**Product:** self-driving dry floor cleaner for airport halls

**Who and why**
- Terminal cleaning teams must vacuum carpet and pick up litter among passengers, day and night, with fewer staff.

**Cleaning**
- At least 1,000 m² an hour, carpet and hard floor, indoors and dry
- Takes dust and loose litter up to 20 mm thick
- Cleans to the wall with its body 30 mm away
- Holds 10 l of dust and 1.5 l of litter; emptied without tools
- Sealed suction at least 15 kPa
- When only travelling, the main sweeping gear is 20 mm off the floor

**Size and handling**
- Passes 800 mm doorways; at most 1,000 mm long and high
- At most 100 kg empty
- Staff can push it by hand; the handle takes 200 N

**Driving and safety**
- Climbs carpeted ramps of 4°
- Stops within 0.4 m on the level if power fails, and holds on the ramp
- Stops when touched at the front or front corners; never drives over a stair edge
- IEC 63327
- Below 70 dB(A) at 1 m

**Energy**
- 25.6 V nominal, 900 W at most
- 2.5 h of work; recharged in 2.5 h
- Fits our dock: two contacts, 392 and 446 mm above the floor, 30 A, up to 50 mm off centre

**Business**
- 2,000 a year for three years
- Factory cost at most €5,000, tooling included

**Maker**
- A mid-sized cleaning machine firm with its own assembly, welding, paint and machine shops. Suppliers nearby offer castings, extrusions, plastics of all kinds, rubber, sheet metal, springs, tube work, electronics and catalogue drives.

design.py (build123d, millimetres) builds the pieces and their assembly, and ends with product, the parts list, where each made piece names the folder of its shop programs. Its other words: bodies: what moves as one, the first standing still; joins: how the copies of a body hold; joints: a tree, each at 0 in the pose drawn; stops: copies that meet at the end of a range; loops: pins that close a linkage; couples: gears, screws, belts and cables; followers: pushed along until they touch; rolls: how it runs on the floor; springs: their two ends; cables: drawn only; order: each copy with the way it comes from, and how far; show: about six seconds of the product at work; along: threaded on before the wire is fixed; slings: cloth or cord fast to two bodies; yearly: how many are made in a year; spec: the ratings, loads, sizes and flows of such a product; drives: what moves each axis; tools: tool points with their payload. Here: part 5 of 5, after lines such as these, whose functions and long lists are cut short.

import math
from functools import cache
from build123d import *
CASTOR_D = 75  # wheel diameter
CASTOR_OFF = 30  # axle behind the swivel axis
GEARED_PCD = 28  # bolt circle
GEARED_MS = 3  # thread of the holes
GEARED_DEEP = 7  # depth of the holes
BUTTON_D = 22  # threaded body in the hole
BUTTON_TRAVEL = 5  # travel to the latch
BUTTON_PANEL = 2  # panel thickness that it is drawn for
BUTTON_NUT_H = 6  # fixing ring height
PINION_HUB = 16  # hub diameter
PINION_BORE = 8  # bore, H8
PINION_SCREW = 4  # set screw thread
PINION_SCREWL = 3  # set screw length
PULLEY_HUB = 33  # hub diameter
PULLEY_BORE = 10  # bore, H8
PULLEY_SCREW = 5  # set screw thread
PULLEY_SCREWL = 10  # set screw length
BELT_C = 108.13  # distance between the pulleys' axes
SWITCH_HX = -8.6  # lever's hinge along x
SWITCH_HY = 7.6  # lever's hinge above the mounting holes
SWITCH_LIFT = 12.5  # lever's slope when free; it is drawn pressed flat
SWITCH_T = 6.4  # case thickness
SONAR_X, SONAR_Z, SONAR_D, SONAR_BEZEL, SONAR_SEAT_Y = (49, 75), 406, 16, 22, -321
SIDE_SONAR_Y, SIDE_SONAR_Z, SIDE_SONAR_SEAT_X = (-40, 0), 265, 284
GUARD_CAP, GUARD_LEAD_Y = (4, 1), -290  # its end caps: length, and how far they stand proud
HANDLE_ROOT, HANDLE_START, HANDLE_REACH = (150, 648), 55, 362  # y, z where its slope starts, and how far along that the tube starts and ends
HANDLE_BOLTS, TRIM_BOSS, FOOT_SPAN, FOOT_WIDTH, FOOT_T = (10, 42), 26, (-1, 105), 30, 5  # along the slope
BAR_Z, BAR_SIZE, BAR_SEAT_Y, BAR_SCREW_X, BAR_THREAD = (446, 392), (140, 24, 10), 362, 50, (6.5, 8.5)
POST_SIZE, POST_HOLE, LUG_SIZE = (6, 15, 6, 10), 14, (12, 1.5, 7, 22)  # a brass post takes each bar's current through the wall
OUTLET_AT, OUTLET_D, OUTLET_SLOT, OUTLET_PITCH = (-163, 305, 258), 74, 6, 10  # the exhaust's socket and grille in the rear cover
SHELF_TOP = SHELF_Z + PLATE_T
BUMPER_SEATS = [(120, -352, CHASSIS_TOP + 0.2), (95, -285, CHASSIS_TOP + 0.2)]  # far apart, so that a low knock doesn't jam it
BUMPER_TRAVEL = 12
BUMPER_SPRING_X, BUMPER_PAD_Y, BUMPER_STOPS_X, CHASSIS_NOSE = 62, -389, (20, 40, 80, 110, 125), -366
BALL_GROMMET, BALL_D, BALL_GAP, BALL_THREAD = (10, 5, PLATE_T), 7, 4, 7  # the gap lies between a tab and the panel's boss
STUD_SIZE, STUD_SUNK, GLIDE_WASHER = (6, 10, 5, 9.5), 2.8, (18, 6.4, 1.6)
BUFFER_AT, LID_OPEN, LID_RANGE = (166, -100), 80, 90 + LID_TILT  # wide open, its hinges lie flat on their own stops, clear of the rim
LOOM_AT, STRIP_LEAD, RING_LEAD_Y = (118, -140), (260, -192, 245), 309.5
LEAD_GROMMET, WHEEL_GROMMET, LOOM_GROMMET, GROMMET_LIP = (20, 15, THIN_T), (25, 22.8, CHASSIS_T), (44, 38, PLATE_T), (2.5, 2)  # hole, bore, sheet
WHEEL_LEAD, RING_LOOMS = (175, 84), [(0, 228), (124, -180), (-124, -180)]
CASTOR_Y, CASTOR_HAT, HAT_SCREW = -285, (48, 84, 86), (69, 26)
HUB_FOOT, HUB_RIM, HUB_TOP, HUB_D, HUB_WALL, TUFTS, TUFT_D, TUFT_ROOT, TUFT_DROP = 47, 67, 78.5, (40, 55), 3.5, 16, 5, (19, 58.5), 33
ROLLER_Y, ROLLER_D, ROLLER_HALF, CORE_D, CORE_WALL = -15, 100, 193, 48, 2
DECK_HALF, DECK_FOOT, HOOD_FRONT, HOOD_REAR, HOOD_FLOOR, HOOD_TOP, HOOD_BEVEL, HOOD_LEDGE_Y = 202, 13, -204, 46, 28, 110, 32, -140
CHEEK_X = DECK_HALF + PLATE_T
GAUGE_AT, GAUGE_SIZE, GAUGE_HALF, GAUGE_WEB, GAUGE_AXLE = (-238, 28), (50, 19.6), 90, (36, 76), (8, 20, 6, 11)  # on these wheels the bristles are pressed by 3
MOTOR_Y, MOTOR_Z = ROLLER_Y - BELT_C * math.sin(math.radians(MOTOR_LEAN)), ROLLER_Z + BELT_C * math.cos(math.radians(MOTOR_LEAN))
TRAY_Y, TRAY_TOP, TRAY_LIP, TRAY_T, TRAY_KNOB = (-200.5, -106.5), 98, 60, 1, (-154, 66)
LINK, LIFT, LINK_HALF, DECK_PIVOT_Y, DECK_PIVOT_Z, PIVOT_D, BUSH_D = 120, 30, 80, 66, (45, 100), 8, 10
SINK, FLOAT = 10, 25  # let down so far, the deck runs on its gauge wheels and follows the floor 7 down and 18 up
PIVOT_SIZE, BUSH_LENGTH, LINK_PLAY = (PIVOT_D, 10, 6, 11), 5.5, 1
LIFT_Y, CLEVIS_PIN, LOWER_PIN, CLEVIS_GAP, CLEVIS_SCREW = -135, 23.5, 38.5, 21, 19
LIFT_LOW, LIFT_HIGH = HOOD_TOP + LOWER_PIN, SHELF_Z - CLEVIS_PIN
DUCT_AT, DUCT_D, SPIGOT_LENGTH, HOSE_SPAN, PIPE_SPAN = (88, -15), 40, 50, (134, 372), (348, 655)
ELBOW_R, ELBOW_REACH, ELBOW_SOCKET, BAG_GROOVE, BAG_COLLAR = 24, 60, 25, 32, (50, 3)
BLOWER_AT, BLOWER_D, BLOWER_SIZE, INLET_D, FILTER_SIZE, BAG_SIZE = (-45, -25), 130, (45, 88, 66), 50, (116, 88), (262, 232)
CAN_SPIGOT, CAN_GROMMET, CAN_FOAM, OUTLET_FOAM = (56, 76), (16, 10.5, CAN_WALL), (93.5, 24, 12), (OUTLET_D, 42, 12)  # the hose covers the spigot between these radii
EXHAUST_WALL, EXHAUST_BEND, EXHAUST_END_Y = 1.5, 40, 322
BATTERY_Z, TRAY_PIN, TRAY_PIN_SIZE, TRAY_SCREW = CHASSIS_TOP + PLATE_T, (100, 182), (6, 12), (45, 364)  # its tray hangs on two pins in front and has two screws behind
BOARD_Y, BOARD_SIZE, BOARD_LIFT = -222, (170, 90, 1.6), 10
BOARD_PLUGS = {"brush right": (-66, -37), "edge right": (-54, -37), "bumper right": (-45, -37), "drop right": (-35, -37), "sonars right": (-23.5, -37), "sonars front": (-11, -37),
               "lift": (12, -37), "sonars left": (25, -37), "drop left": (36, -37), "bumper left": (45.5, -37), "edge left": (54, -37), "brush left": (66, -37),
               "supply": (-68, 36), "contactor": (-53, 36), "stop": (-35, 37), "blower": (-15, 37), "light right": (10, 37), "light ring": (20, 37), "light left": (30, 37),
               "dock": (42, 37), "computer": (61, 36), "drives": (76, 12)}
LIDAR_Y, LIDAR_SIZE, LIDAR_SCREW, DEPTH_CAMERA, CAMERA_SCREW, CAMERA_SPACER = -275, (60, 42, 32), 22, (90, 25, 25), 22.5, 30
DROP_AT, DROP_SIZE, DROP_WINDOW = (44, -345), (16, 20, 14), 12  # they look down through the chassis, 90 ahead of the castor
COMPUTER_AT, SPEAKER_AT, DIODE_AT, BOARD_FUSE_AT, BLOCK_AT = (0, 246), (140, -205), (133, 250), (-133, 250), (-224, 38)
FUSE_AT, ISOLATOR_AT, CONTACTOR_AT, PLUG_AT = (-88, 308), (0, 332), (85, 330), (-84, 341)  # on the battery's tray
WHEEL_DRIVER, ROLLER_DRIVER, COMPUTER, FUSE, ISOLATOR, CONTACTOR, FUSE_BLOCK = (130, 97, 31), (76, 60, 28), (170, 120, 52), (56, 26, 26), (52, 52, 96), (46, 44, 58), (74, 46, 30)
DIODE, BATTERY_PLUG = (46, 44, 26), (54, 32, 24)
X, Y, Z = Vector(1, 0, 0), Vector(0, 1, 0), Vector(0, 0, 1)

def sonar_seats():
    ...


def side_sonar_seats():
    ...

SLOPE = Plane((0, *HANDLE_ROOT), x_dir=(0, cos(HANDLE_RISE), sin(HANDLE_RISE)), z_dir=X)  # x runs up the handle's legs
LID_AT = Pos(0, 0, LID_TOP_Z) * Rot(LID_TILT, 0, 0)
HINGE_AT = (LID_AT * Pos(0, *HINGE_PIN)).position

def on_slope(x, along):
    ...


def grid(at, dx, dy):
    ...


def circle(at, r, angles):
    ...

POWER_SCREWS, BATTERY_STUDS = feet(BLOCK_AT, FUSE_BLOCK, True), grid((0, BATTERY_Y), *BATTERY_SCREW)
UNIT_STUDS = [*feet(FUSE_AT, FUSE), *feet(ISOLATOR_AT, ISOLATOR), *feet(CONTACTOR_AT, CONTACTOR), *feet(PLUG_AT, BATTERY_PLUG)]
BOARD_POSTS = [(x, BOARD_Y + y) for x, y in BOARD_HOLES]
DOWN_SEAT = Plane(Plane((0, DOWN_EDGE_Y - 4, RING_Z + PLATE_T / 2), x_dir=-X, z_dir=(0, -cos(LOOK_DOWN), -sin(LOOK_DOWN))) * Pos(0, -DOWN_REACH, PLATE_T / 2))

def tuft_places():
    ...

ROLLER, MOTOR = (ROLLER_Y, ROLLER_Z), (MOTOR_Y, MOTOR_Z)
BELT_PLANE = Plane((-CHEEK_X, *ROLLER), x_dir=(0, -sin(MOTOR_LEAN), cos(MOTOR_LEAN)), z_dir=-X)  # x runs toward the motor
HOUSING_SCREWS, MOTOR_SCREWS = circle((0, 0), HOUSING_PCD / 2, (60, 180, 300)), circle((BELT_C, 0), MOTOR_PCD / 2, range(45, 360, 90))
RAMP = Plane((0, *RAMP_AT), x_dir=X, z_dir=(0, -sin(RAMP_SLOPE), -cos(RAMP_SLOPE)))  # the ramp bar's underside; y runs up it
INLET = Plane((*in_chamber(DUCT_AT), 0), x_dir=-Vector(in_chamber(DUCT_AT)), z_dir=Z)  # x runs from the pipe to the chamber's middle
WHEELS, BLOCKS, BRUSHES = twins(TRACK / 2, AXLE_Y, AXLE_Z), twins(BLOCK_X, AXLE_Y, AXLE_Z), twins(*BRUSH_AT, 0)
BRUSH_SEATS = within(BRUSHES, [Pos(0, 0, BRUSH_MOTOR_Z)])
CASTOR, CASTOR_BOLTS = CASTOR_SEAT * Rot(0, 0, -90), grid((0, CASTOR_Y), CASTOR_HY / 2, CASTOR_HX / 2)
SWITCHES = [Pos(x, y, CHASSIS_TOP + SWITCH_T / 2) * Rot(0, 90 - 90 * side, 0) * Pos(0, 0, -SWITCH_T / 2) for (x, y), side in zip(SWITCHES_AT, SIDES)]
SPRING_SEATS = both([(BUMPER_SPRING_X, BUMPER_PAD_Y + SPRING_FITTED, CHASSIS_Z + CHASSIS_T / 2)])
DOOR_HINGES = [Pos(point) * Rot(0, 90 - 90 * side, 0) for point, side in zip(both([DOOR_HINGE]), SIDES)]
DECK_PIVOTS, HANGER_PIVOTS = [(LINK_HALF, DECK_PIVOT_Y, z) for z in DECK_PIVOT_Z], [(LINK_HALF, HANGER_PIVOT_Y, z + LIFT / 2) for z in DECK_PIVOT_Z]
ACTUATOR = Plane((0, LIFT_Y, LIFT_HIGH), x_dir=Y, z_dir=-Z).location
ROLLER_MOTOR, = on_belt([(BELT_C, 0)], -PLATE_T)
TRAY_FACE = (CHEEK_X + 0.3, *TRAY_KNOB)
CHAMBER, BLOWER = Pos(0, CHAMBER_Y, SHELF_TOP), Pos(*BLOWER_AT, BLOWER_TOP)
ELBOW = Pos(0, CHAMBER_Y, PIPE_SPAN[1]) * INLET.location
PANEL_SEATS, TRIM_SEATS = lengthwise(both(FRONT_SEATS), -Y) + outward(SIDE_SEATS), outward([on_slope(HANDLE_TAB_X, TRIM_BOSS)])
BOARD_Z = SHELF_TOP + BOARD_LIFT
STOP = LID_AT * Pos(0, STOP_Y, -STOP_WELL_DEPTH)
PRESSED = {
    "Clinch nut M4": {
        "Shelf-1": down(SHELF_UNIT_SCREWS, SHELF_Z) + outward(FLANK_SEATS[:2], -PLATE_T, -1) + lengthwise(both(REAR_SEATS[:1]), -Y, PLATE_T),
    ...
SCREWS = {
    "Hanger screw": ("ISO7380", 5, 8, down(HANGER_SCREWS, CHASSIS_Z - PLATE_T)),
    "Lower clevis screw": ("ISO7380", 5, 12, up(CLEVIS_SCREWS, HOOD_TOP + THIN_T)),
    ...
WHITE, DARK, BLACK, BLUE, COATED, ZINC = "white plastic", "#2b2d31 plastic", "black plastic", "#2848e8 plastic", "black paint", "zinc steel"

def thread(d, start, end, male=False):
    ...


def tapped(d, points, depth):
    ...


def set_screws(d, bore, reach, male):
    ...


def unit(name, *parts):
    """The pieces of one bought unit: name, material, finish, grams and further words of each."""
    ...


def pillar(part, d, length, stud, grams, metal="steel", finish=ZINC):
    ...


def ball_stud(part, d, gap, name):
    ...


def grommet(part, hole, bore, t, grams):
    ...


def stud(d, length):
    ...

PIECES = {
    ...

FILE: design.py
    **unit("hub servo motor 8 inch, brushless, 24 V 150 W, 6 N m, with encoder, bearings, seal and a spring-applied 8 N m brake with hand release",
           ("Wheel stator", "steel", "steel", 2200), ("Wheel rotor", "aluminium", "aluminium", 1300), ("Tyre", "rubber", "grey rubber", 700), ("Wheel brake", "steel", "blackened steel", 1400)),
    **unit("guide roller 50 x 20, polyurethane on a nylon hub, plain bore 8, 40 kg", ("Gauge wheel", "polyurethane", "grey plastic", 35)),
    **unit("swivel castor, top plate 77 x 67, 75 x 25 polyurethane, 75 kg", ("Castor plate", "steel", ZINC, 153), ("Castor fork", "steel", ZINC, 194), ("Castor wheel", "polyurethane", "#b9853c plastic", 87)),
    **unit("planetary gear motor 36 mm, 24 V, 110 rpm, 1.5 N m", ("Brush gearbox", "steel", "steel", 182, tapped(GEARED_MS, circle((0, 0), GEARED_PCD / 2, range(45, 360, 90)), -GEARED_DEEP)), ("Brush motor", "steel", ZINC, 215), ("Brush shaft", "steel", "steel", 11)),
    **unit("electric linear actuator 24 V, 500 N, 10 mm/s, stroke 40, with end switches", ("Lift housing", "aluminium", "aluminium", 450), ("Lift motor", "steel", COATED, 273), ("Lift rod", "stainless steel", "chrome", 277)),
    **unit("brushless motor 57 mm, 24 V 150 W, 3000 rpm, 0.48 N m", ("Roller motor", "steel", COATED, 1150, tapped(4, [(x - BELT_C, y) for x, y in MOTOR_SCREWS], -8)), ("Roller motor shaft", "steel", "steel", 25)),
    **unit("brushless vacuum motor 130 mm, 24 V 400 W, 18000 rpm, 24 kPa sealed, with driver", ("Blower case", "aluminium", "aluminium", 1400), ("Impeller", "aluminium", "aluminium", 90)),
    **unit("timing pulley HTD 3M, 24 teeth, 9 mm belt, bore 8", ("Pinion", "aluminium 6061", "aluminium", 14, set_screws(PINION_SCREW, PINION_BORE, PINION_HUB / 2, False)),
           ("Pinion set screws", "steel", "black steel", 0.5, set_screws(PINION_SCREW, PINION_BORE, PINION_BORE / 2 + PINION_SCREWL, True))),
    **unit("timing pulley HTD 3M, 60 teeth, 9 mm belt, bore 10", ("Pulley", "aluminium 6061", "aluminium", 99, set_screws(PULLEY_SCREW, PULLEY_BORE, PULLEY_HUB / 2, False)),
           ("Pulley set screws", "steel", "black steel", 2.5, set_screws(PULLEY_SCREW, PULLEY_BORE, PULLEY_BORE / 2 + PULLEY_SCREWL, True))),
    **unit("ball bearing 6001-2RS, 12 x 28 x 8, sealed", ("Bearing outer ring", "steel", "steel", 15), ("Bearing inner ring", "steel", "steel", 7)),
    **unit("timing belt HTD 345-3M-9", ("Belt", "rubber", "black rubber", 7, {"flexible": True})),
    **unit("torque hinge 60 x 60, left, 4 N m, with a stop at 180 degrees, for M6", ("Lid hinge fixed leaf", "zinc", COATED, 101), ("Lid hinge moving leaf", "zinc", COATED, 83), ("Lid hinge pin", "stainless steel", "stainless steel", 23)),
    **unit("butt hinge 50 x 42, black", ("Door hinge fixed leaf", "steel", COATED, 25), ("Door hinge moving leaf", "steel", COATED, 18)),
    **unit("emergency stop button 22 mm, 40 mm head, twist release, 2 NC", ("Stop button body", "PA6", BLACK, 14, {"threads": [thread(BUTTON_D, (0, 0, -13), (0, 0, -0.5), True)]}), ("Stop button head", "PA6", "red plastic", 14),
           ("Stop button nut", "PA6", "grey plastic", 4, {"threads": [thread(BUTTON_D, (0, 0, -BUTTON_PANEL - BUTTON_NUT_H), (0, 0, -BUTTON_PANEL))]}), ("Stop button contacts", "PA6", "grey plastic", 28)),
    **unit("snap-action switch 20 x 10 with a 16 mm hinge lever, changeover, 5 A, solder tags", ("Bumper switch case", "PBT", BLACK, 1.5), ("Bumper switch lever", "stainless steel", "stainless steel", 0.2), ("Bumper switch terminals", "brass", "brass", 0.3)),
    **unit("LED side-glow strip 24 V 4 W, blue, left", ("Light strip left", "PVC", BLUE, 25)),
    **unit("LED side-glow strip 24 V 4 W, blue, right", ("Light strip right", "PVC", BLUE, 25)),
    **unit("side-glow light guide 11 x 3, blue, left", ("Light guide left", "PVC", BLUE, 5)),
    **unit("side-glow light guide 11 x 3, blue, right", ("Light guide right", "PVC", BLUE, 5)),
    **unit("LED neon strip 4 x 12, 24 V 8 W, blue", ("Light ring", "PVC", BLUE, 70)),
    **unit("safety switching edge 14 x 14, normally closed, 24 V, with end caps, self-adhesive", ("Pod guard", "rubber EPDM", "black rubber", 30)),
    **unit("bristle tuft, nylon 0.4 mm", ("Tuft", "PA6", BLACK, 2)),
    **unit("brush sleeve 100 x 386, eight rows of nylon bristle", ("Roller bristles", "PA6", "red plastic", 380)),
    **unit("HEPA H13 filter cartridge 116 x 88", ("Filter", "paper", WHITE, 150), ("Filter cuff", "rubber EPDM", "black rubber", 12)),
    **unit("fleece dust bag 12 l, with a self-closing collar", ("Bag", "felt", "white felt", 70)),
    **unit("rubber elbow 40 mm, 90 degrees, with a socket", ("Inlet elbow", "rubber EPDM", "black rubber", 35)),
    **unit("vacuum relief valve 20 mm, opens at 20 kPa", ("Relief valve", "PA6", BLACK, 12)),
    **unit("exhaust hose 40 mm, lined with sound-absorbing felt", ("Exhaust hose", "TPU", "grey rubber", 130, {"flexible": True})),
    **unit("polyurethane suction hose 40 mm, with cuffs", ("Hose", "TPU", "grey rubber", 90, {"flexible": True})),
    **unit("worm-drive hose clip 32-50", ("Hose clip", "stainless steel", "stainless steel", 22)),
    **unit("shaft circlip DIN 471 12 x 1", ("Circlip", "spring steel", "blackened steel", 0.5, {"flexible": True})),
    **unit("flanged polymer bush 8 x 10 x 5.5", ("Link bush", "acetal (POM)", "grey plastic", 0.5)),
    **unit("shoulder screw 8 x 10, M6, ISO 7379, 12.9", ("Link pivot", "steel", "blackened steel", 11, stud(*PIVOT_SIZE[2:]))),
    **unit("shoulder screw 8 x 20, M6, ISO 7379, 12.9", ("Gauge axle", "steel", "blackened steel", 15, stud(*GAUGE_AXLE[2:]))),
    **unit("shoulder screw 6 x 10, M5, ISO 7379, 12.9", ("Bumper stud", "steel", "blackened steel", 6, stud(*STUD_SIZE[2:]))),
    **unit("plastic washer M6, 6.4 x 18 x 1.6, wide, nylon", ("Bumper washer", "PA6", WHITE, 0.4)),
    **unit("clevis pin 6 x 30, grooved", ("Clevis pin", "steel", ZINC, 8)),
    **unit("knurled thumb screw DIN 464 M5 x 12", ("Thumb screw", "stainless steel", "stainless steel", 16, stud(5, 12))),
    **unit("mushroom knob 26, M5", ("Tray knob", "PA6", BLACK, 8, tapped(5, [(0, 0)], 10))),
    **unit("self-clinching pilot pin 6 x 12, knurled", ("Pilot stud", "stainless steel", "stainless steel", 3)),
    **ball_stud("Panel ball stud", 4.2, BALL_GAP, "4.2 x 7 thread for plastics"), **ball_stud("Trim ball stud", 5, FOOT_T, "M5 x 7"),
    **grommet("Lead grommet", *LEAD_GROMMET, 2), **grommet("Loom grommet", *LOOM_GROMMET, 5), **grommet("Blower grommet", *CAN_GROMMET, 1),
    **unit("rubber socket for a 7 mm ball stud, in a 10 mm hole, 3 mm panel", ("Ball grommet", "rubber", "black rubber", 1, {"flexible": True})),
    **unit("nylon snap bush for a 25 mm hole, 5 mm panel", ("Wheel grommet", "PA6", BLACK, 1.5, {"flexible": True})),
    **unit("cable tie saddle, screw mount", ("Cable saddle", "PA6", WHITE, 3)),
    **pillar("Short pillar", 5, 50, 8, 19), **pillar("Long pillar", 5, 150, 8, 57), **pillar("Board standoff", 3, BOARD_LIFT, 6, 2), **pillar("Camera standoff", 3, CAMERA_SPACER, 6, 6),
    **pillar("Terminal post", *POST_SIZE[:3], 9, "brass", "nickel"),
    **unit("ring terminal M6, 6 mm2, tinned", ("Cable lug", "copper", "nickel", 3)),
    **unit("LiFePO4 battery 25.6 V 60 Ah, 80 A, with protection circuit, thermistor and CAN", ("Battery", "steel", COATED, 15000)),
    **unit("keyed battery plug and socket, 3 poles 80 A and 6 signal pins", ("Battery plug", "PA6", "grey plastic", 90)),
    **unit("ideal diode module 40 A 60 V, with a 40 A fuse and a sense output", ("Charging diode", "aluminium", "black anodised aluminium", 110)),
    **unit("fuse holder with 60 A MIDI fuse", ("Main fuse", "PA6", BLACK, 60)),
    **unit("fuse holder with 10 A blade fuse", ("Board fuse", "PA6", BLACK, 45)),
    **unit("battery isolator switch 100 A 48 V, with return stud", ("Isolator", "PA6", "red plastic", 190)),
    **unit("DC contactor 80 A, coil 24 V 4 W, with auxiliary contact", ("Contactor", "PA6", BLACK, 230)),
    **unit("blade fuse block 4 ways, 80 A, with return bus; fuses 30, 25 and 15 A", ("Fuse block", "PA6", BLACK, 120)),
    **unit("two-channel hub servo driver 24 V, 15 A each, 30 A peak, with two brake outputs, CAN", ("Wheel driver", "aluminium", "black anodised aluminium", 420)),
    **unit("brushless motor driver 24 V 15 A, CAN", ("Roller driver", "aluminium", "black anodised aluminium", 170)),
    **unit("fanless computer 24 V 35 W, with CAN, IMU, Wi-Fi and 4G", ("Computer", "aluminium", "aluminium", 1400)),
    **unit("loudspeaker 52 mm, 4 ohm 5 W", ("Speaker", "steel", COATED, 70)),
    **unit("2D laser scanner 270 degrees, 25 m, 24 V 4 W", ("Laser scanner", "aluminium", BLACK, 250, tapped(4, grid((0, 0), LIDAR_SCREW, 0), 10))),
    **unit("infrared drop sensor, 5 V, 300 mm, switching output", ("Drop sensor", "ABS", BLACK, 8)),
    **unit("stereo depth camera 90 x 25 x 25, USB 5 V 2 W", ("Depth camera", "aluminium", "aluminium", 72, tapped(3, grid((0, 0), CAMERA_SCREW, 0), 7))),
    **unit("ultrasonic sensor 40 kHz, 5 V, addressed on a serial line that loops through, 16 mm, with adhesive flange", ("Sonar", "aluminium", "light grey plastic", 10)),
    **unit("docking camera, USB 5 V, 18 mm, with adhesive flange", ("Rear camera", "ABS", BLACK, 15)),
    **unit("ceiling camera module, USB 5 V", ("Sky camera", "ABS", "grey plastic", 25)),
    **unit("touch screen 10.1 inch, 24 V 6 W, with cover glass", ("Screen", "glass", "#59616b plastic", 620)),
}


def some(name, *numbers):
    return [f"{name}-{k}" for k in numbers]


def first(names):
    return [f"{name}-1" for name in names.split(", ")]


def run(name, count, start=1, step=1):
    return some(name, *range(start, start + count * step, step))


def every(job):
    return run(job, len(SCREWS[job][-1]))


def put(copies, way, travel):
    return {"put": first(copies) if isinstance(copies, str) else copies, "from": [round(v, 4) for v in way], "travel": travel}


def steer(copies, *moves):
    return {"put": first(copies) if isinstance(copies, str) else copies, "path": [list(move) for move in moves]}


def drive_in(job, *numbers):
    """The steps that drive these screws, or all of the job: one step for each direction."""
    _, _, length, places = SCREWS[job]
    ways = {}
    for k in numbers or range(1, len(places) + 1):
        ways.setdefault(tuple(round(v, 4) for v in places[k - 1].z_axis.direction), []).append(f"{job}-{k}")
    return [put(copies, way, length + 1) for way, copies in ways.items()]


def clinched(sheet=None):
    """The press-in nuts and studs of one sheet, or of all: copy, sheet, and the way from which it comes."""
    found = []
    for name, sheets in PRESSED.items():
        places = [(host, place.z_axis.direction * (-1 if "stud" in name else 1)) for host, places in sheets.items() for place in places]
        found += [(f"{name}-{k}", host, way) for k, (host, way) in enumerate(places, 1) if sheet in (None, host)]
    return found


def press_in(sheet):
    ways = {}
    for copy, _, way in clinched(sheet):
        ways.setdefault((tuple(round(v, 4) for v in way), 16 if "stud" in copy else 4), []).append(copy)
    return [put(copies, *move) for move, copies in ways.items()]


def prepared(sheet, *steps):
    """A sheet that gets its nuts and studs on the bench."""
    return aside(sheet.lower(), [sheet], *press_in(sheet), *steps)


def ball_grommets(*numbers):
    seats = PANEL_SEATS + TRIM_SEATS
    return [put([f"Ball grommet-{k}"], seats[k - 1].z_axis.direction, 8) for k in numbers]


def aside(name, start, *steps):
    return {"group": name, "steps": [{"put": first(start) if isinstance(start, str) else start}, *steps]}


def sided(steps):
    """The steps for the left side and for the right: k is 1 or 2, and out points away from the middle."""
    return [step for k, hand, side in ((1, "left", 1), (2, "right", -1)) for step in steps(k, hand, X * side)]


def hinge(name, on, at, axis, **more):
    return {"name": name, "type": "hinge", "on": on, "moves": name, "at": list(at), "axis": list(axis), **more}


def slide(name, on, at, axis, travel, **more):
    return {**hinge(name, on, at, axis, range=travel, **more), "type": "slide"}


LID_UP = Plane(LID_AT).z_dir
BODIES = {
    "frame": ["Chassis-1"],
    **dict(sided(lambda k, hand, out: [
        (f"{hand} wheel", [f"Wheel rotor-{k}", f"Tyre-{k}"]),
        (f"{hand} brush", [f"Brush shaft-{k}", f"Brush hub-{k}", f"Brush magnet-{k}", *run("Tuft", TUFTS, k, 2)]),
        (f"{hand} door", [f"Door {hand}-1", f"Door hinge moving leaf-{k}", f"Door magnet-{k}", *some("Door screw", k, k + 2), *some("Door nut", k, k + 2)]),
        (f"{hand} gauge wheel", [f"Gauge wheel-{k}"]),
        (f"{hand} switch", [f"Bumper switch lever-{k}"])])),
    "castor swivel": ["Castor fork-1"],
    "castor wheel": ["Castor wheel-1"],
    "lower link": ["Link-1", *some("Link bush", 1, 2, 5, 6)],
    "upper link": ["Link-2", *some("Link bush", 3, 4, 7, 8)],
    "deck": [*first("Hood, Drive cheek, Idler cheek, Ramp bar, Link bracket, Gauge bracket, Spigot, Lower clevis, End cap, Roller motor, Belt, Belt cover, Tray magnet, Hose clip, Front flap, Rear flap"),
             *(copy for sheet in first("Hood, Idler cheek, Ramp bar") for copy, *_ in clinched(sheet)), *run("Bearing housing", 2), *run("Housing dowel", 4), *run("Flap nut", 6), *run("Side skirt", 2), *run("Gauge axle", 2), *run("Gauge nut", 2),
             *run("Flap bar", 2), *run("Link pivot", 4), *run("Link nut", 4), *run("Bearing outer ring", 4), *run("Thumb screw", 2), *run("Clevis nut", 2), *every("Lower clevis screw"),
             *every("End cap screw"), *every("Housing screw"), *every("Roller motor screw"), *every("Belt cover screw")],
    "actuator": first("Lift housing, Lift motor"),
    "lift": ["Lift rod-1"],
    "float": first("Clevis pin, Clevis clip"),
    "roller": [*first("Drive shaft, Idler shaft, Roller core, Roller bristles, Pulley, Pulley set screws"), *run("Roller plug", 2), *run("Dog pin", 2), *run("Circlip", 2), *run("Bearing inner ring", 4)],
    "roller rotor": first("Roller motor shaft, Pinion, Pinion set screws"),
    "tray": first("Tray, Tray knob, Tray knob screw"),
    "blower": ["Impeller-1"],
    "bumper": ["Bumper-1", *run("Bumper insert", 4), *run("Bumper stud", 4), *run("Bumper washer", 4)],
    "lid": [*first("Lid, Lid glass, Screen, Sky camera, Stop button body, Stop button nut, Stop button contacts"), *run("Lid insert", 4), *run("Lid hinge moving leaf", 2), *every("Lid leaf screw")],
    "stop button": ["Stop button head-1"],
}
GROMMETS = {"Slot baffle": run("Lead grommet", 5), "Camera plate": ["Lead grommet-6"], "Chassis": run("Wheel grommet", 2), "Shelf": run("Loom grommet", 2), "Top ring": run("Loom grommet", 3, 3), "Muffler": ["Blower grommet-1"]}
BALL_STUDS = [*run("Panel ball stud", len(PANEL_SEATS)), *run("Trim ball stud", 2)]
BALL_SHEETS = {"Shelf": (1, 2, 5, 6), "Top ring": (3, 4, 7, 8, 9, 10, 11, 12)}
JOINS = [
    *([f"{name}-1", "Hood-1", "weld"] for name in ("Drive cheek", "Idler cheek", "Link bracket", "Gauge bracket", "Spigot")),
    *([cheek, "Ramp bar-1", "weld"] for cheek in first("Drive cheek, Idler cheek")),
    *([f"Housing dowel-{k}", f"Bearing housing-{2 - k % 2}", "press"] for k in range(1, 5)),
    *([copy, sheet, "press"] for copy, sheet, _ in clinched()),
    *([bush, BODIES[link][0], "press"] for link in ("lower link", "upper link") for bush in BODIES[link][1:]),
    *([f"Tuft-{k}", f"Brush hub-{2 - k % 2}", "glue"] for k in range(1, 2 * TUFTS + 1)),
    *([insert, f"{piece}-1", "press"] for piece, count in (("Lid", 4), ("Bumper", 4), ("Chamber", 2)) for insert in run(f"{piece} insert", count)),  # all inserts are melted in
    *([sonar, "Front panel-1", "glue"] for sonar in run("Sonar", 4)),
    *sided(lambda k, hand, out: [
        [f"Handle foot-{k}", "Handle-1", "weld"], [f"Light strip {hand}-1", f"Flank {hand}-1", "glue"], [f"Pod guard-{k}", f"Pod {hand}-1", "glue"], [f"Lid buffer-{k}", "Shoulder-1", "glue"],
        [f"Door magnet-{k}", f"Door {hand}-1", "glue"], [f"Brush magnet-{k}", f"Brush hub-{k}", "glue"], [f"Brush magnet-{k}", f"Brush shaft-{k}", "magnet"],
        [f"Trim insert-{k}", f"Handle trim {hand}-1", "press"], [f"Roller plug-{k}", "Roller core-1", "glue"], [f"Light guide {hand}-1", "Rear cover-1", "glue"],
        *([sonar, f"Flank {hand}-1", "glue"] for sonar in some("Sonar", k + 4, k + 6))]),
    *([*first(pair), "glue"] for pair in ("Light ring, Shoulder", "Lid glass, Lid", "Screen, Lid", "Sky camera, Lid", "Camera window, Camera housing", "Roller bristles, Roller core", "Inlet pipe, Chamber",
                                          "Cover gasket, Chamber cover", "Tray magnet, Drive cheek", "Blower seal, Chamber", "Blower seat, Muffler", "Rear camera, Rear cover",
                                          "Relief valve, Chamber", "Muffler foam, Muffler", "Outlet foam, Rear cover", "Side skirt, Drive cheek")),
    ["Side skirt-2", "End cap-1", "glue"],
    *([*first(pair), "press"] for pair in ("Dog pin, Drive shaft", "Filter cuff, Chamber", "Bag, Inlet elbow", "Inlet elbow, Inlet pipe")),
    ["Dog pin-2", "Idler shaft-1", "press"], ["Hose clip-1", "Hose-1", "clamp"], ["Hose clip-2", "Hose-1", "clamp"], ["Hose clip-3", "Exhaust hose-1", "clamp"],
    ["Hose-1", "Spigot-1", "press"], ["Hose-1", "Inlet pipe-1", "press"], ["Exhaust hose-1", "Muffler-1", "press"],  # the cuffs are pushed on, and the clips hold them
    *([copy, f"{sheet}-1", "snap"] for sheet, copies in GROMMETS.items() for copy in copies),
    *([f"Ball grommet-{k}", f"{sheet}-1", "snap"] for sheet, numbers in BALL_SHEETS.items() for k in numbers),
    *([ball, f"Ball grommet-{k}", "snap"] for k, ball in enumerate(BALL_STUDS, 1)),
]
JOINTS = [
    *sided(lambda k, hand, out: [
        hinge(f"{hand} wheel", "frame", WHEELS[k - 1].position, X),
        hinge(f"{hand} brush", "frame", BRUSH_SEATS[k - 1].position, Z * -out.X),
        hinge(f"{hand} door", "frame", (DOOR_HINGES[k - 1] * Pos(3.5, 0, 0)).position, Z * out.X, range=[0, 175], holds_by=[f"Door magnet-{k}", "Chassis-1"]),
        hinge(f"{hand} switch", "frame", (SWITCHES[k - 1] * Pos(SWITCH_HX, SWITCH_HY, SWITCH_T / 2)).position, Z * out.X, range=[0, SWITCH_LIFT])]),
    hinge("castor swivel", "frame", CASTOR.position, Z),
    hinge("castor wheel", "castor swivel", (0, CASTOR_Y + CASTOR_OFF, CASTOR_D / 2), X),
    hinge("lower link", "frame", (0, *HANGER_PIVOTS[0][1:]), X),
    hinge("upper link", "frame", (0, *HANGER_PIVOTS[1][1:]), X),
    hinge("deck", "upper link", (0, *DECK_PIVOTS[1][1:]), X),
    hinge("actuator", "frame", ACTUATOR.position, X),
    slide("lift", "actuator", (0, LIFT_Y, LIFT_LOW), Z, [-SINK, LIFT], after={"float.slide": 0}),
    # The deck hangs on the lower pin until the floor lifts it; the pin then slides down the slot, and is free to turn in it
    {**slide("float", "deck", (0, LIFT_Y, LIFT_LOW), -Z, [0, FLOAT], about=list(X), after={"lift": -SINK}, holds_by="load"), "type": "turn-slide"},
    *sided(lambda k, hand, out: [hinge(f"{hand} gauge wheel", "deck", (out.X * GAUGE_HALF, *GAUGE_AT), X)]),
    hinge("roller", "deck", (0, *ROLLER), -X),
    hinge("roller rotor", "deck", ROLLER_MOTOR.position, -X),
    slide("tray", "deck", TRAY_FACE, X, [0, 2 * CHEEK_X + 10], comes_out=True, after={"left door": 175}, holds_by=["Tray magnet-1", "Tray-1"]),
    hinge("blower", "frame", BLOWER.position, Z),
    slide("bumper", "frame", (0, *BUMPER_SEATS[0][1:]), Y, [0, BUMPER_TRAVEL]),
    hinge("lid", "frame", HINGE_AT, -X, range=[0, LID_RANGE], holds_by=first("Lid hinge fixed leaf, Lid hinge moving leaf")),
    slide("stop button", "lid", STOP.position, -LID_UP, [0, BUTTON_TRAVEL], holds_by=first("Stop button body, Stop button head")),
]
ORDER = [
    {"put": ["Chassis-1"]}, put(GROMMETS["Chassis"], Z, 10),
    put("Link hanger", -Z, 120), *drive_in("Hanger screw"),
    aside("drive end", "Bearing housing", put(some("Housing dowel", 1, 3), -X, 8),
          *(put([f"Bearing outer ring-{k}", f"Bearing inner ring-{k}"], -X, 20) for k in (1, 2)), put("Drive shaft", X, 80), put("Circlip", -X, 35), put("Dog pin", BELT_PLANE.x_dir, 25)),
    aside("belt drive", "Belt", put("Pulley, Pulley set screws", -X, 30), put("Pinion, Pinion set screws", -X, 30)),
    prepared("Idler cheek-1"), prepared("Ramp bar-1"),
    aside("deck", "Hood", *press_in("Hood-1"),
          put("Drive cheek", -X, 10), put(["@ramp bar-1"], X, 420), put(["@idler cheek-1"], X, 10), put("Link bracket", Y, 10), put("Gauge bracket", -Y, 10), put("Spigot", Z, 10), put("Tray magnet", -X, 5),
          *(step for k, flap, way in ((1, "Front flap", RAMP.z_dir), (2, "Rear flap", Y)) for step in (put(flap, way, 14), put([f"Flap bar-{k}"], way, 12), put(run("Flap nut", 3, k, 2), way, 10))),
          *sided(lambda k, hand, out: [put([f"Gauge wheel-{k}"], out, 25), put([f"Gauge axle-{k}"], out, 33), put([f"Gauge nut-{k}"], -out, 10)]),
          put("Lower clevis", Z, 10), *drive_in("Lower clevis screw"), put(run("Clevis nut", 2), -Z, 10), put("Side skirt", X, 10),
          steer(["@drive end"], X * 40, -Z * 90), *drive_in("Housing screw"),
          put("Roller motor, Roller motor shaft", X, 35), put(["@belt drive"], -X, 30), *drive_in("Roller motor screw"), put("Belt cover", -X, 35), *drive_in("Belt cover screw")),
    put(["@deck"], -Z, 200),
    *(step for k, link in ((2, "upper link"), (1, "lower link")) for step in (
        aside(link, [f"Link-{k}"], put(BODIES[link][1::2], -X, 11), put(BODIES[link][2::2], X, 11)), put([f"@{link}"], -Z, 130))),
    *sided(lambda k, hand, out: [put(run("Link pivot", 4, k, 2), out, 23), put(run("Link nut", 4, k, 2), -out, 10)]),
    put("Laser scanner", Z, 20), *drive_in("Laser screw"), put(run("Drop sensor", 2), Z, 20), *drive_in("Drop sensor screw"),
    aside("castor", "Castor bracket", put("Castor plate, Castor fork, Castor wheel", -Z, 20),
          *sided(lambda k, hand, out: [steer(some("Castor bolt", 2 * k - 1, 2 * k), -Z * 18, out * 50)]), put(run("Castor nut", 4), Z, 12)),
    put(["@castor"], -Z, 60), *drive_in("Castor bracket screw"),
    put(run("Axle block", 2), -Z, 30), *drive_in("Axle block screw"),
    *sided(lambda k, hand, out: [
        put([f"Wheel stator-{k}", f"Wheel rotor-{k}", f"Tyre-{k}", f"Wheel brake-{k}"], -Z, 200),
        aside(f"{hand} brush drive", [f"Brush bracket-{k}"], put([f"Brush gearbox-{k}", f"Brush motor-{k}", f"Brush shaft-{k}"], Z, 25), *drive_in("Brush motor screw", *range(k, 9, 2))),
        put([f"@{hand} brush drive"], -Z, 40),
        put([f"Bumper switch {part}-{k}" for part in ("case", "lever", "terminals")], Z, 10)]),
    put(run("Axle cap", 2), -Z, 20), *drive_in("Axle cap screw"), *drive_in("Brush bracket screw"), *drive_in("Switch screw"),
    put(run("Bumper spring", 2), -Y, 25),
    aside("bumper", "Bumper", put(run("Bumper insert", 4), -Z, 12)), put(["@bumper"], Z, 190), put(run("Bumper washer", 4), -Z, 10), put(run("Bumper stud", 4), -Z, 21),
    *sided(lambda k, hand, out: [aside(f"{hand} pod", f"Pod {hand}", put([f"Pod guard-{k}"], out - Y, 20)), put([f"@{hand} pod"], Z, 130)]), *drive_in("Pod screw"),
    put("Rear skirt", Y, 230), *drive_in("Skirt screw"),
    put("Fuse block", Z, 50), *drive_in("Power unit screw"),
    *(prepared(sheet) for sheet in (*run("Frame wall", 4), *first("Cross wall, Camera bracket"))),
    prepared("Shelf-1", put(GROMMETS["Shelf"], Z, 8), *ball_grommets(*BALL_SHEETS["Shelf"])),
    prepared("Top ring-1", put(GROMMETS["Top ring"], Z, 8), *ball_grommets(*BALL_SHEETS["Top ring"][:-2]), put(["Depth camera-2"], DOWN_SEAT.z_dir, 20), *drive_in("Down camera screw")),
    *(put([name], Z, 230) for name in ("@frame wall-1", "@frame wall-2", "@cross wall-1")), *drive_in("Lower wall screw"),
    put("Wheel driver, Roller driver", -Y, 30), *drive_in("Driver screw"),
    aside("baffle", "Slot baffle", put(GROMMETS["Slot baffle"], -Y, 8), put(run("Cable saddle", 3), -Y, 10), *drive_in("Saddle screw")), put(["@baffle"], Z, 90), *drive_in("Baffle screw"),
    put("Lift housing, Lift motor, Lift rod", Z, 60), put("Clevis pin", X, 32), put("Clevis clip", Z, 9),
    aside("hose", "Hose", put("Hose clip", -Z, 20), put(["Hose clip-2"], Z, 20)), put(["@hose"], Z, 60),
    aside("exhaust", "Exhaust hose", put(["Hose clip-3"], X, 20)),
    aside("muffler", "Muffler", put(GROMMETS["Muffler"], -Z, 8), put("Muffler foam", Z, 175), put("Blower seat", Z, 60), put(["@exhaust"], -X, 25)),
    aside("suction", "Chamber",
          put(run("Chamber insert", 2), Z, 10), put("Inlet pipe", -Z, 320), put("Relief valve", -Z, 30), put(["@shelf-1"], -Z, 60), *drive_in("Chamber screw"), put("Clevis", -Z, 14), put(some("Clevis nut", 3, 4), -Z, 12),
          put("Blower seal", -Z, 10), put("Blower case, Impeller", -Z, 20), put(["@muffler"], -Z, 130), put(run("Muffler nut", 3), -Z, 12)),
    put(["@suction"], Z, 200), *drive_in("Shelf screw"), put(["Clevis pin-2"], X, 32), put(["Clevis clip-2"], -Z, 9),
    put([*first("Computer, Speaker, Board fuse, Charging diode"), *run("Board standoff", len(BOARD_POSTS))], Z, 20), *drive_in("Shelf unit screw"), put("Base board", Z, 20), *drive_in("Board screw"),
    put(["@frame wall-3"], Z, 30), put(["@frame wall-4"], Z, 30), *drive_in("Upper wall screw"),
    put(["@top ring-1"], Z, 170), *drive_in("Ring screw"),
    put(["@camera bracket-1"], Z, 20), put([*run("Short pillar", 2), *run("Long pillar", 2)], Z, 20), *drive_in("Camera bracket screw"),
    put("Shoulder", Z, 260), *drive_in("Shoulder screw"), put(run("Lid buffer", 2), Z, 40),
    aside("handle", "Handle", *sided(lambda k, hand, out: [put([f"Handle foot-{k}"], -out, 10)])), put(["@handle"], SLOPE.x_dir, 300), *drive_in("Handle screw"), *ball_grommets(*BALL_SHEETS["Top ring"][-2:]),
    *sided(lambda k, hand, out: [
        aside(f"{hand} trim", f"Handle trim {hand}", put([f"Trim insert-{k}"], -out, 10), put([f"Trim ball stud-{k}"], -out, 10)), put([f"@{hand} trim"], out, 60)]),
    aside("camera housing", "Camera housing", put("Camera window", Y, 60)),
    aside("front eye", "Depth camera",
          put(run("Camera standoff", 2), Y, 30), put("Camera plate", Y, 10), put(GROMMETS["Camera plate"], Y, 8), *drive_in("Front camera screw"), put(["@camera housing"], -Y, 70)),
    put(["@front eye"], Z, 100), *drive_in("Camera housing screw"),
    put("Filter, Filter cuff", Z, 345), aside("bag", "Bag", put("Inlet elbow", -INLET.x_dir, 40)), put(["@bag"], Z, 260),
    aside("cover", "Chamber cover", put("Cover gasket", -Z, 15)), put(["@cover"], Z, 120), put(some("Thumb screw", 3, 4), Z, 14),
    prepared("Hinge stand-1", *(put([f"Lid hinge {part}-{k}" for part in ("fixed leaf", "pin", "moving leaf")], -Y, 20) for k in (1, 2)), *drive_in("Stand leaf screw")),
    aside("lid", "Lid",
          put(run("Lid insert", 4), -LID_UP, 10), put("Screen, Sky camera", LID_UP, 20), put("Lid glass", LID_UP, 10),
          put("Stop button body, Stop button head", LID_UP, 30), put("Stop button nut", -LID_UP, 12), put("Stop button contacts", -LID_UP, 10),
          put(["@hinge stand-1"], -LID_UP, 60), *drive_in("Lid leaf screw")),
    put(["@lid"], Z, 240), *drive_in("Stand screw"), put("Light ring", Z, 200),
    prepared("Battery tray-1", put("Battery, Main fuse, Isolator, Contactor, Battery plug", Z, 50), put(run("Battery nut", len(BATTERY_STUDS)), Z, 12), put(run("Unit nut", len(UNIT_STUDS)), Z, 10)),
    steer(["@battery tray-1"], Y * 12, Z * 24, Y * 330), *drive_in("Battery screw"),
    *sided(lambda k, hand, out: [
        aside(f"{hand} side", f"Side panel {hand}", put(run("Panel ball stud", 3, k + 4, 2), -out, 10)), put([f"@{hand} side"], out, 320),
        aside(f"{hand} flank", f"Flank {hand}", put([f"Light strip {hand}-1", *some("Sonar", k + 4, k + 6)], out, 25)), put([f"@{hand} flank"], out, 90)]), *drive_in("Flank screw"),

    aside("rear", "Rear cover",
          put(["Rear camera-1", *run("Charging bar", 2)], Y, 30), *drive_in("Charging bar screw"), put(run("Terminal post", 2), -Y, 12), put(run("Cable lug", 2), -Y, 10), *drive_in("Lug screw"),
          put("Outlet foam", -Y, 20), *sided(lambda k, hand, out: [put(f"Light guide {hand}", out, 40)])),
    put(["@rear"], Y, 200), *drive_in("Rear cover screw"), put("Hatch", Y, 20), *drive_in("Hatch screw"),
    aside("front", "Front panel", put(run("Sonar", 4), -Y, 22), put(run("Panel ball stud", 4), Y, 10)), put(["@front"], -Y, 80),
    aside("roller", "Roller core", put("Roller bristles", X, 400), put("Roller plug", X, 40), put(["Roller plug-2"], -X, 40)), put(["@roller"], X, 420),
    aside("idler end", ["Bearing housing-2"], put(some("Housing dowel", 2, 4), X, 8),
          *(put([f"Bearing outer ring-{k}", f"Bearing inner ring-{k}"], X, 20) for k in (3, 4)), put("Idler shaft", -X, 60), put(["Circlip-2"], X, 6), put(["Dog pin-2"], BELT_PLANE.x_dir, 25),
          put("End cap", X, 20), *drive_in("End cap screw"), put(["Side skirt-2"], X, 10)),
    put(["@idler end"], X, 60), put(run("Thumb screw", 2), X, 14),
    aside("tray", "Tray", put("Tray knob", X, 10), *drive_in("Tray knob screw")), put(["@tray"], X, 420),
    *sided(lambda k, hand, out: [
        aside(f"{hand} door", f"Door {hand}",
              put([f"Door magnet-{k}"], -out, 6), put([f"Door hinge fixed leaf-{k}", f"Door hinge moving leaf-{k}"], out, 10), *drive_in("Door screw", k, k + 2), put(some("Door nut", k, k + 2), -out, 6)),
        put([f"@{hand} door"], out, 80),
        aside(f"{hand} brush", [f"Brush hub-{k}"],
              put([f"Brush magnet-{k}"], Z, 20), *(put([f"Tuft-{k + 2 * i}"], (BRUSHES[k - 1] * place).z_axis.direction, 14) for i, place in enumerate(tuft_places()))),
        put([f"@{hand} brush"], -Z, 40)]),
    *drive_in("Door hinge screw"),
]


def cable(d, *corners, finish="black rubber"):
    """A cable along straight runs with round bends. A name among the corners says which body carries those that follow."""
    points, body = [], "frame"
    for corner in corners:
        if isinstance(corner, str):
            body = corner
        else:
            points.append((body, Vector(corner)))
    runs = [b - a for (_, a), (_, b) in zip(points, points[1:])]
    through = [(*points[0], runs[0])]
    for k, (body, corner) in enumerate(points[1:-1]):
        before, after = runs[k:k + 2]
        back = min(5 * d, before.length * (0.48 if k else 0.95), after.length * (0.48 if k < len(runs) - 2 else 0.95))
        through += [(body, corner - before.normalized() * back, before), (body, corner + after.normalized() * back, after)]
    through.append((*points[-1], runs[-1]))
    return {"d": d, "finish": finish, "through": [[body, [round(v, 1) for v in point], [round(v, 3) for v in way.normalized()]] for body, point, way in through]}


def plug(name, lift=45):
    """The last run into a plug of the base board."""
    x, y = BOARD_PLUGS[name]
    return [(x, BOARD_Y + y, BOARD_Z + BOARD_SIZE[2] + z) for z in (lift, 0)]


def pole(k, row, lift, dx=0):
    """The last run into the battery's plug: pole -1 is the drive rail, 0 the return and 1 the battery rail; row -1 is the tray's and 1 the harness's."""
    x, y = PLUG_AT[0] + 18 * k + dx, PLUG_AT[1] + 8 * row
    return [(x, y, z) for z in (lift, BATTERY_Z + BATTERY_PLUG[2] + 6)]


def loop_through(a, b, way):
    """From the back of one sonar to that of the next."""
    return cable(3, *(Vector(seat) + way * depth for seat, depth in ((a, 18), (a, 33), (b, 33), (b, 18))))


def port(k):
    """The last runs into a socket of the computer, counted from its middle."""
    x, y = 18 * k, COMPUTER_AT[1] + COMPUTER[1] / 2 + 6
    return [(x, y + 24, 490), (x, y + 24, SHELF_TOP + 26), (x, y, SHELF_TOP + 26)]


def riser(side, dx, dy, foot=330):
    """Up through a loom hole of the shelf."""
    return [(side * (LOOM_AT[0] + dx), LOOM_AT[1] + dy, z) for z in (foot, 452)]


def lane(side, z):
    """Rearward between the chamber and the upper wall."""
    return [(side * 168, -60, z), (side * 168, 215, z)]


def from_lid(x, *corners):
    """Along the lid's underside, then down beside its hinges."""
    return ["lid", *((LID_AT * Pos(point)).position for point in (*corners, (x, 266, -36))), "frame", (x, 270, 760), (x / 5, 228, 680), (x / 5, 228, 560)]


RED = "red rubber"
# Battery rail: 25.6 V, 60 A, from the battery through the main fuse and the isolator. These and the contactor ride on the battery's tray, and all their leads leave it by one keyed plug.
#   The dock feeds 30 A in behind the isolator, through the charging diode and its 40 A fuse. So the bars are dead off the dock, and a flat battery is charged without the base board, which only reads their voltage.
# Drive rail: 25.6 V, 60 A, through the contactor and the fuse block.
#   30 A: wheel driver, to both hub motors with their encoders (15 A each) and to their brakes (1 A each). Springs close the brakes whenever this rail is dead; their levers free them for pushing.
#   25 A: vacuum motor (16 A), speed set by the base board. 15 A: roller driver, to the roller motor (8 A).
# Board rail: 25.6 V, 10 A, through the board's fuse; each lead that leaves the board has a resettable fuse or a current limit of its own. It feeds the lights and the computer, which feeds the screen, the laser scanner and the cameras.
#   Behind the board's relay lie the contactor's coil, the side brushes (1.5 A each) and the lift's bridge (2.9 A at most). The lift's screw locks itself; it runs to its end switches, and the deck floats.
#   The two side brush motors and their leads are alike; the left plug has its poles crossed on the board, so that both brushes sweep inward.
# The stop button has two channels: one opens the contactor's coil, the other the relay's, so either cuts the drive rail. The base board reads both, and the contactor's auxiliary contact.
# 5 V, 0.5 A from the base board's converter: sonars, drop sensors and CAN. 3.3 V: its processor, and on each side a closed loop through the bumper switch and the pod's switching edge.
# Computer, battery, base board and drivers share the CAN bus. On the base board, only leads that do the same job have the same kind of plug; each cover's leads are long enough to lay it aside.
CABLES = [
    cable(7, (-88, 302, 319), (-88, 328, 319), (-106, 308, 250), (-106, 308, 199), finish=RED),  # battery to fuse
    cable(7, (-70, 308, 199), (-70, 308, 295), (-17, 318, 295), (-17, 318, 269), finish=RED),  # fuse to isolator
    cable(7, (17, 318, 269), (17, 318, 295), (71, 330, 295), (71, 330, 231), finish=RED),  # isolator to contactor
    cable(7, (99, 330, 231), (99, 330, 312), *pole(-1, -1, 312), finish=RED),  # contactor to plug
    cable(7, (20, 321, 269), (20, 321, 293), *pole(1, -1, 293), finish=RED),  # isolator to plug
    cable(7, (-55, 302, 319), (-55, 328, 319), (2, 318, 319), (2, 318, 269)),  # battery to return stud
    cable(7, (-2, 318, 269), (-2, 318, 302), *pole(0, -1, 302)),  # return stud to plug
    cable(3, (85, 358, 207), (85, 369, 207), (70, 358, 283), *pole(1, -1, 283, 5)),  # the contactor's coil and auxiliary contact
    cable(3, (-70, 302, 319), *pole(1, -1, 319, -5)),  # the battery's CAN
    cable(7, *pole(-1, 1, 318)[::-1], (-165, 290, 318), (-212, 262, 318), (-212, 65, 318), (-212, 65, 200), finish=RED),  # plug to fuse block
    cable(7, *pole(0, 1, 338)[::-1], (-165, 300, 338), (-236, 235, 338), (-236, 65, 338), (-236, 65, 200)),  # and its return
    cable(5, (22, 344, BAR_Z[0]), (60, 344, BAR_Z[0]), (60, 336, 510), (133, 264, 510), (133, 264, 427), finish=RED),  # upper charging bar to the diode
    cable(5, (133, 236, 427), (133, 236, 485), (112, 335, 485), (112, 340, 345), *pole(1, 1, 345, 2), finish=RED),  # diode to plug
    cable(5, (-22, 344, BAR_Z[1]), *((x, 344, z) for x, _, z in pole(0, 1, BAR_Z[1], 3))),  # lower charging bar to the return
    cable(7, (-212, 47, 200), (-212, 47, 223), (-150, 35, 221), (-90, 30, 186), (38, 42, 186), (38, 42, 210.5)),  # wheel driver's supply
    cable(5, (-212, 29, 200), (-212, 29, 325), (-108, 42, 325), (-108, 42, 301)),  # roller driver's supply
    cable(6, (-212, 11, 200), (-212, 11, 223), (-150, 0, 223), (-105, -15, 194), (-47.2, -25, 194), (-47.2, -25, 277)),  # vacuum motor's supply
    cable(5, *pole(1, 1, 340, -2)[::-1], (-112, 336, 360), (-112, 336, 472), (-133, 268, 472), (-133, 268, 427), finish=RED),  # plug to the board's fuse
    cable(4, (-133, 232, 427), (-133, 232, 480), (-168, 170, 480), lane(-1, 480)[0], (-110, -130, 470), *plug("supply"), finish=RED),
    cable(4, *pole(0, 1, 340, -4)[::-1], (-122, 332, 360), (-122, 332, 486), *lane(-1, 486)[::-1], (-106, -130, 476), *plug("supply", 52)),  # the board's return
    cable(3, *pole(1, 1, 335, 5)[::-1], (-100, 338, 360), (-100, 338, 490), *lane(-1, 490)[::-1], (-100, -135, 480), *plug("contactor")),
    cable(3, *pole(1, 1, SHELF_TOP + 26, -6)[::-1], port(-4)[-1]),  # the battery's CAN to the computer
    cable(7, (148, 190, 100), (122, 190, 100), (122, 84, 100), (*WHEEL_LEAD, 100), (*WHEEL_LEAD, 190), (175, 42, 190), (118, 42, 186), (118, 42, 210.5)),  # left hub motor
    cable(7, (-148, 190, 100), (-122, 190, 100), (-122, 84, 100), (-175, 84, 100), (-175, 84, 196), (-175, 18, 196), (30, 18, 186), (78, 42, 186), (78, 42, 210.5)),  # right hub motor
    cable(3, (262, 153.6, 136.4), (262, 142, 148), (262, 84, 148), (181, 84, 140), (181, 84, 192), (181, 36, 192), (127, 42, 190), (127, 42, 210.5)),  # left brake
    cable(3, (-262, 153.6, 136.4), (-262, 142, 148), (-262, 84, 148), (-181, 84, 140), (-181, 84, 200), (-181, 12, 200), (30, 12, 190), (87, 42, 190), (87, 42, 210.5)),  # right brake
    cable(6, "deck", (-92, MOTOR_Y, MOTOR_Z), (-70, MOTOR_Y, MOTOR_Z), (-70, MOTOR_Y, 184), "frame", (-10, -70, 202), (-10, 0, 202), (-72, 42, 202), (-72, 42, 229)),  # roller motor
    cable(4, "actuator", (0, -169, 365.5), (0, -169, 380), (45, -185, 378), "frame", *riser(1, -12, 0, 372), *plug("lift", 60)),
    cable(4, (-42, -25, 277), (-42, -25, 203), (-60, -110, 203), *riser(-1, -8, 8, 215), *plug("blower")),
    cable(4, (78, 42, 319.5), (78, 42, 350), (135, 20, 350), (135, -90, 350), *riser(1, 4, 12, 350), *plug("drives")),
    cable(4, (38, 42, 319.5), (38, 42, 333), (-72, 42, 325), (-72, 42, 301)),  # CAN between the drivers
    cable(3, (105, 250, 408), (94, 250, 408), (94, 250, 475), *lane(1, 475)[::-1], (100, -130, 470), *plug("dock")),
    cable(6, *plug("computer")[::-1], (110, -125, 483), *lane(1, 483), *port(4)),
    cable(5, (0, -245, 188), (0, -212, 188), (95, -195, 220), *riser(1, 0, 0), *lane(1, 492), *port(3)),  # laser scanner
    cable(3, (140, -205, 417), (140, -205, 500), *lane(1, 500), *port(2)),  # speaker
    cable(4, (0, -196, 705), (0, -128, 705), (0, -128, 508), (110, -115, 508), *lane(1, 508), *port(1)),  # front camera
    cable(4, (-45, -246, 639), (-62, -246, 639), (-85, -222, 645), (-120, -180, 650), (-120, -180, 516), *lane(-1, 516), *port(-3)),  # downward camera
    cable(3, (0, 328, 535), (0, 305, 535), (-25, 305, 500), *port(-2)),  # rear camera
    cable(6, *from_lid(32, (32, 100, -14), (32, 100, -36)), *port(0)),  # screen
    cable(3, *from_lid(-32, (-15, -100, -14), (-15, -100, -26), (-32, 150, -30)), *port(-1)),  # sky camera
    cable(4, *from_lid(-5, (-5, 219, -54)), (-130, 200, 524), *lane(-1, 524)[:1], (-90, -135, 500), *plug("stop")),
    cable(3, (0, 309.5, 810), (0, 309.5, 660), (0, 335, 630), (-20, 335, 570), *lane(-1, 532)[::-1], (-80, -140, 510), *plug("light ring")),
    *(loop_through(a, b, Y) for a, b in zip(sorted(sonar_seats()), sorted(sonar_seats())[1:])),
    cable(3, (-SONAR_X[1], SONAR_SEAT_Y + 18, SONAR_Z + 4), (-SONAR_X[1], SONAR_SEAT_Y + 33, SONAR_Z + 4), (-SONAR_X[1], SONAR_SEAT_Y + 33, 445), *plug("sonars front", 38)),
    *sided(lambda k, hand, out: [
        cable(4, (out.X * 231, -318, 184), (out.X * 195, -290, 184), (out.X * 113, -268, 188), (out.X * 113, -185, 188), *riser(out.X, -2, -14, 260), *plug(f"brush {hand}")),
        cable(3, *((out.X * x, y, z) for x, y, z in ((292, GUARD_LEAD_Y, 89), (278, GUARD_LEAD_Y, 89), (278, GUARD_LEAD_Y, 176), (195, -282, 176), (106, -262, 186), (106, -180, 186))), *riser(out.X, -7, -13, 260), *plug(f"edge {hand}", 58)),
        cable(3, *((out.X * x, y, z) for x, y, z in ((82.8, -343, 167.2), (82.8, -355, 167.2), (66, -355, 176), (66, -300, 180), (58, -262, 188), (58, -190, 188))), *riser(out.X, -11, -9, 260), *plug(f"bumper {hand}", 52)),
        cable(3, *((out.X * x, y, z) for x, y, z in ((*DROP_AT, 178), (*DROP_AT, 190), (52, -262, 188), (52, -185, 188))), *riser(out.X, -14, -5, 260), *plug(f"drop {hand}", 48)),
        cable(3, (out.X * STRIP_LEAD[0], *STRIP_LEAD[1:]), (out.X * 180, *STRIP_LEAD[1:]), *riser(out.X, 14, 0, 300), *plug(f"light {hand}", 56)),
        loop_through(*((out.X * x, y, z) for x, y, z in side_sonar_seats()), -out),
        cable(3, *((out.X * x, SIDE_SONAR_Y[0] - 4, SIDE_SONAR_Z) for x in (SIDE_SONAR_SEAT_X - 18, 240)), (out.X * 225, -175, 280), *riser(out.X, 10, 8, 285), *plug(f"sonars {hand}", 64))]),
]

product = {
    "name": "Autonomous vacuum sweeper",
    "yearly": 2000,
    "pieces": PIECES,
    "bodies": BODIES,
    "joins": JOINS,
    "joints": JOINTS,
    "loops": [{"between": ["lower link", "deck"], "at": [0, *DECK_PIVOTS[0][1:]], "axis": list(X)}, {"between": ["lift", "float"], "at": [0, LIFT_Y, LIFT_LOW], "axis": list(X)}],
    "couples": [{"follows": "roller rotor", "drive": "roller", "between": first("Pinion, Pulley"), "belt": "Belt-1"}],
    "followers": sided(lambda k, hand, out: [{"joint": f"{hand} switch", "between": [f"Bumper switch lever-{k}", "Bumper-1"], "toward": 1}]),
    "stops": [{"joint": joint, "at": at, "between": first(pair)} for joint, at, pair in (
        ("bumper", 0, "Bumper stud, Chassis"), ("bumper", BUMPER_TRAVEL, "Bumper, Chassis"), ("lid", 0, "Lid, Lid buffer"), ("lid", LID_RANGE, "Lid hinge moving leaf, Lid hinge fixed leaf"),
        ("tray", 0, "Tray, Drive cheek"), ("float.slide", 0, "Clevis pin, Lower clevis"), ("float.slide", FLOAT, "Clevis pin, Lower clevis"))],
    "springs": [{"copy": f"Bumper spring-{k}", "from": ["frame", [x, y, z]], "to": ["bumper", [x, BUMPER_PAD_Y, z]]} for k, (x, y, z) in enumerate(SPRING_SEATS, 1)],
    "slings": [["Hose-1", "frame", "deck"]],  # a ribbed hose that shortens and stretches with the deck
    "drives": [
        *sided(lambda k, hand, out: [
            {"joint": f"{hand} wheel", "by": [f"Wheel stator-{k}", f"Wheel rotor-{k}"], "rated": 6, "peak": 15, "speed": 570, "brake": True},
            {"joint": f"{hand} brush", "by": [f"Brush gearbox-{k}", f"Brush shaft-{k}"], "rated": 1.5, "peak": 3, "speed": 660}]),
        {"joint": "lift", "by": first("Lift housing, Lift rod"), "rated": 500, "peak": 500, "speed": 10, "brake": True},
        {"joint": "roller", "by": first("Roller motor, Roller motor shaft"), "rated": 1.1, "peak": 2.1, "speed": 7200},
        {"joint": "blower", "by": first("Blower case, Impeller"), "rated": 0.17, "peak": 0.25, "speed": 108000}],
    "tools": [{"on": "Roller core-1", "at": [0, ROLLER_Y, 0], "payload_kg": 0}, {"on": "Tray-1", "at": [0, *TRAY_KNOB], "payload_kg": 2}],
    "rolls": {"along": [0, -1, 0], "wheels": [["left wheel", "Tyre-1"], ["right wheel", "Tyre-2"], ["castor wheel", "Castor wheel-1"]]},
    "cables": CABLES,
    "order": ORDER,
    "show": [
        {"move": {"lift": LIFT, "float.slide": 0}, "seconds": 0.6},
        {"light": True, "move": {"lift": 0, "float.slide": 0, "blower": 720}, "seconds": 0.8},
        {"move": {"roll": 500, "left brush": 1080, "right brush": 1080, "roller": 2160, "blower": 4320}, "seconds": 3, "steady": True},
        {"move": {"lift": LIFT, "float.slide": 0, "lid": LID_OPEN, "left door": 110}, "seconds": 1.2},
        {"move": {"lift": 0, "float.slide": 0, "lid": 0, "left door": 0}, "seconds": 1}],
    "spec": {"size": [None, None, 890], "grams": 90000, "volts": 25.6, "watts": 900,
             "loads": [{"on": "Handle-1", "newtons": 200, "way": list(-Y), "at": list(on_slope(0, HANDLE_REACH))}],
             "flows": [{"of": "air", "in": [*DUCT_AT, HOOD_TOP + 2], "out": list((ELBOW * Pos(ELBOW_REACH - 5, 0, ELBOW_R)).position), "bore": 32},
                       {"of": "air", "in": [*BLOWER_AT, SHELF_TOP + 40], "out": [OUTLET_AT[0], EXHAUST_END_Y - 5, OUTLET_AT[2]]}]},
}
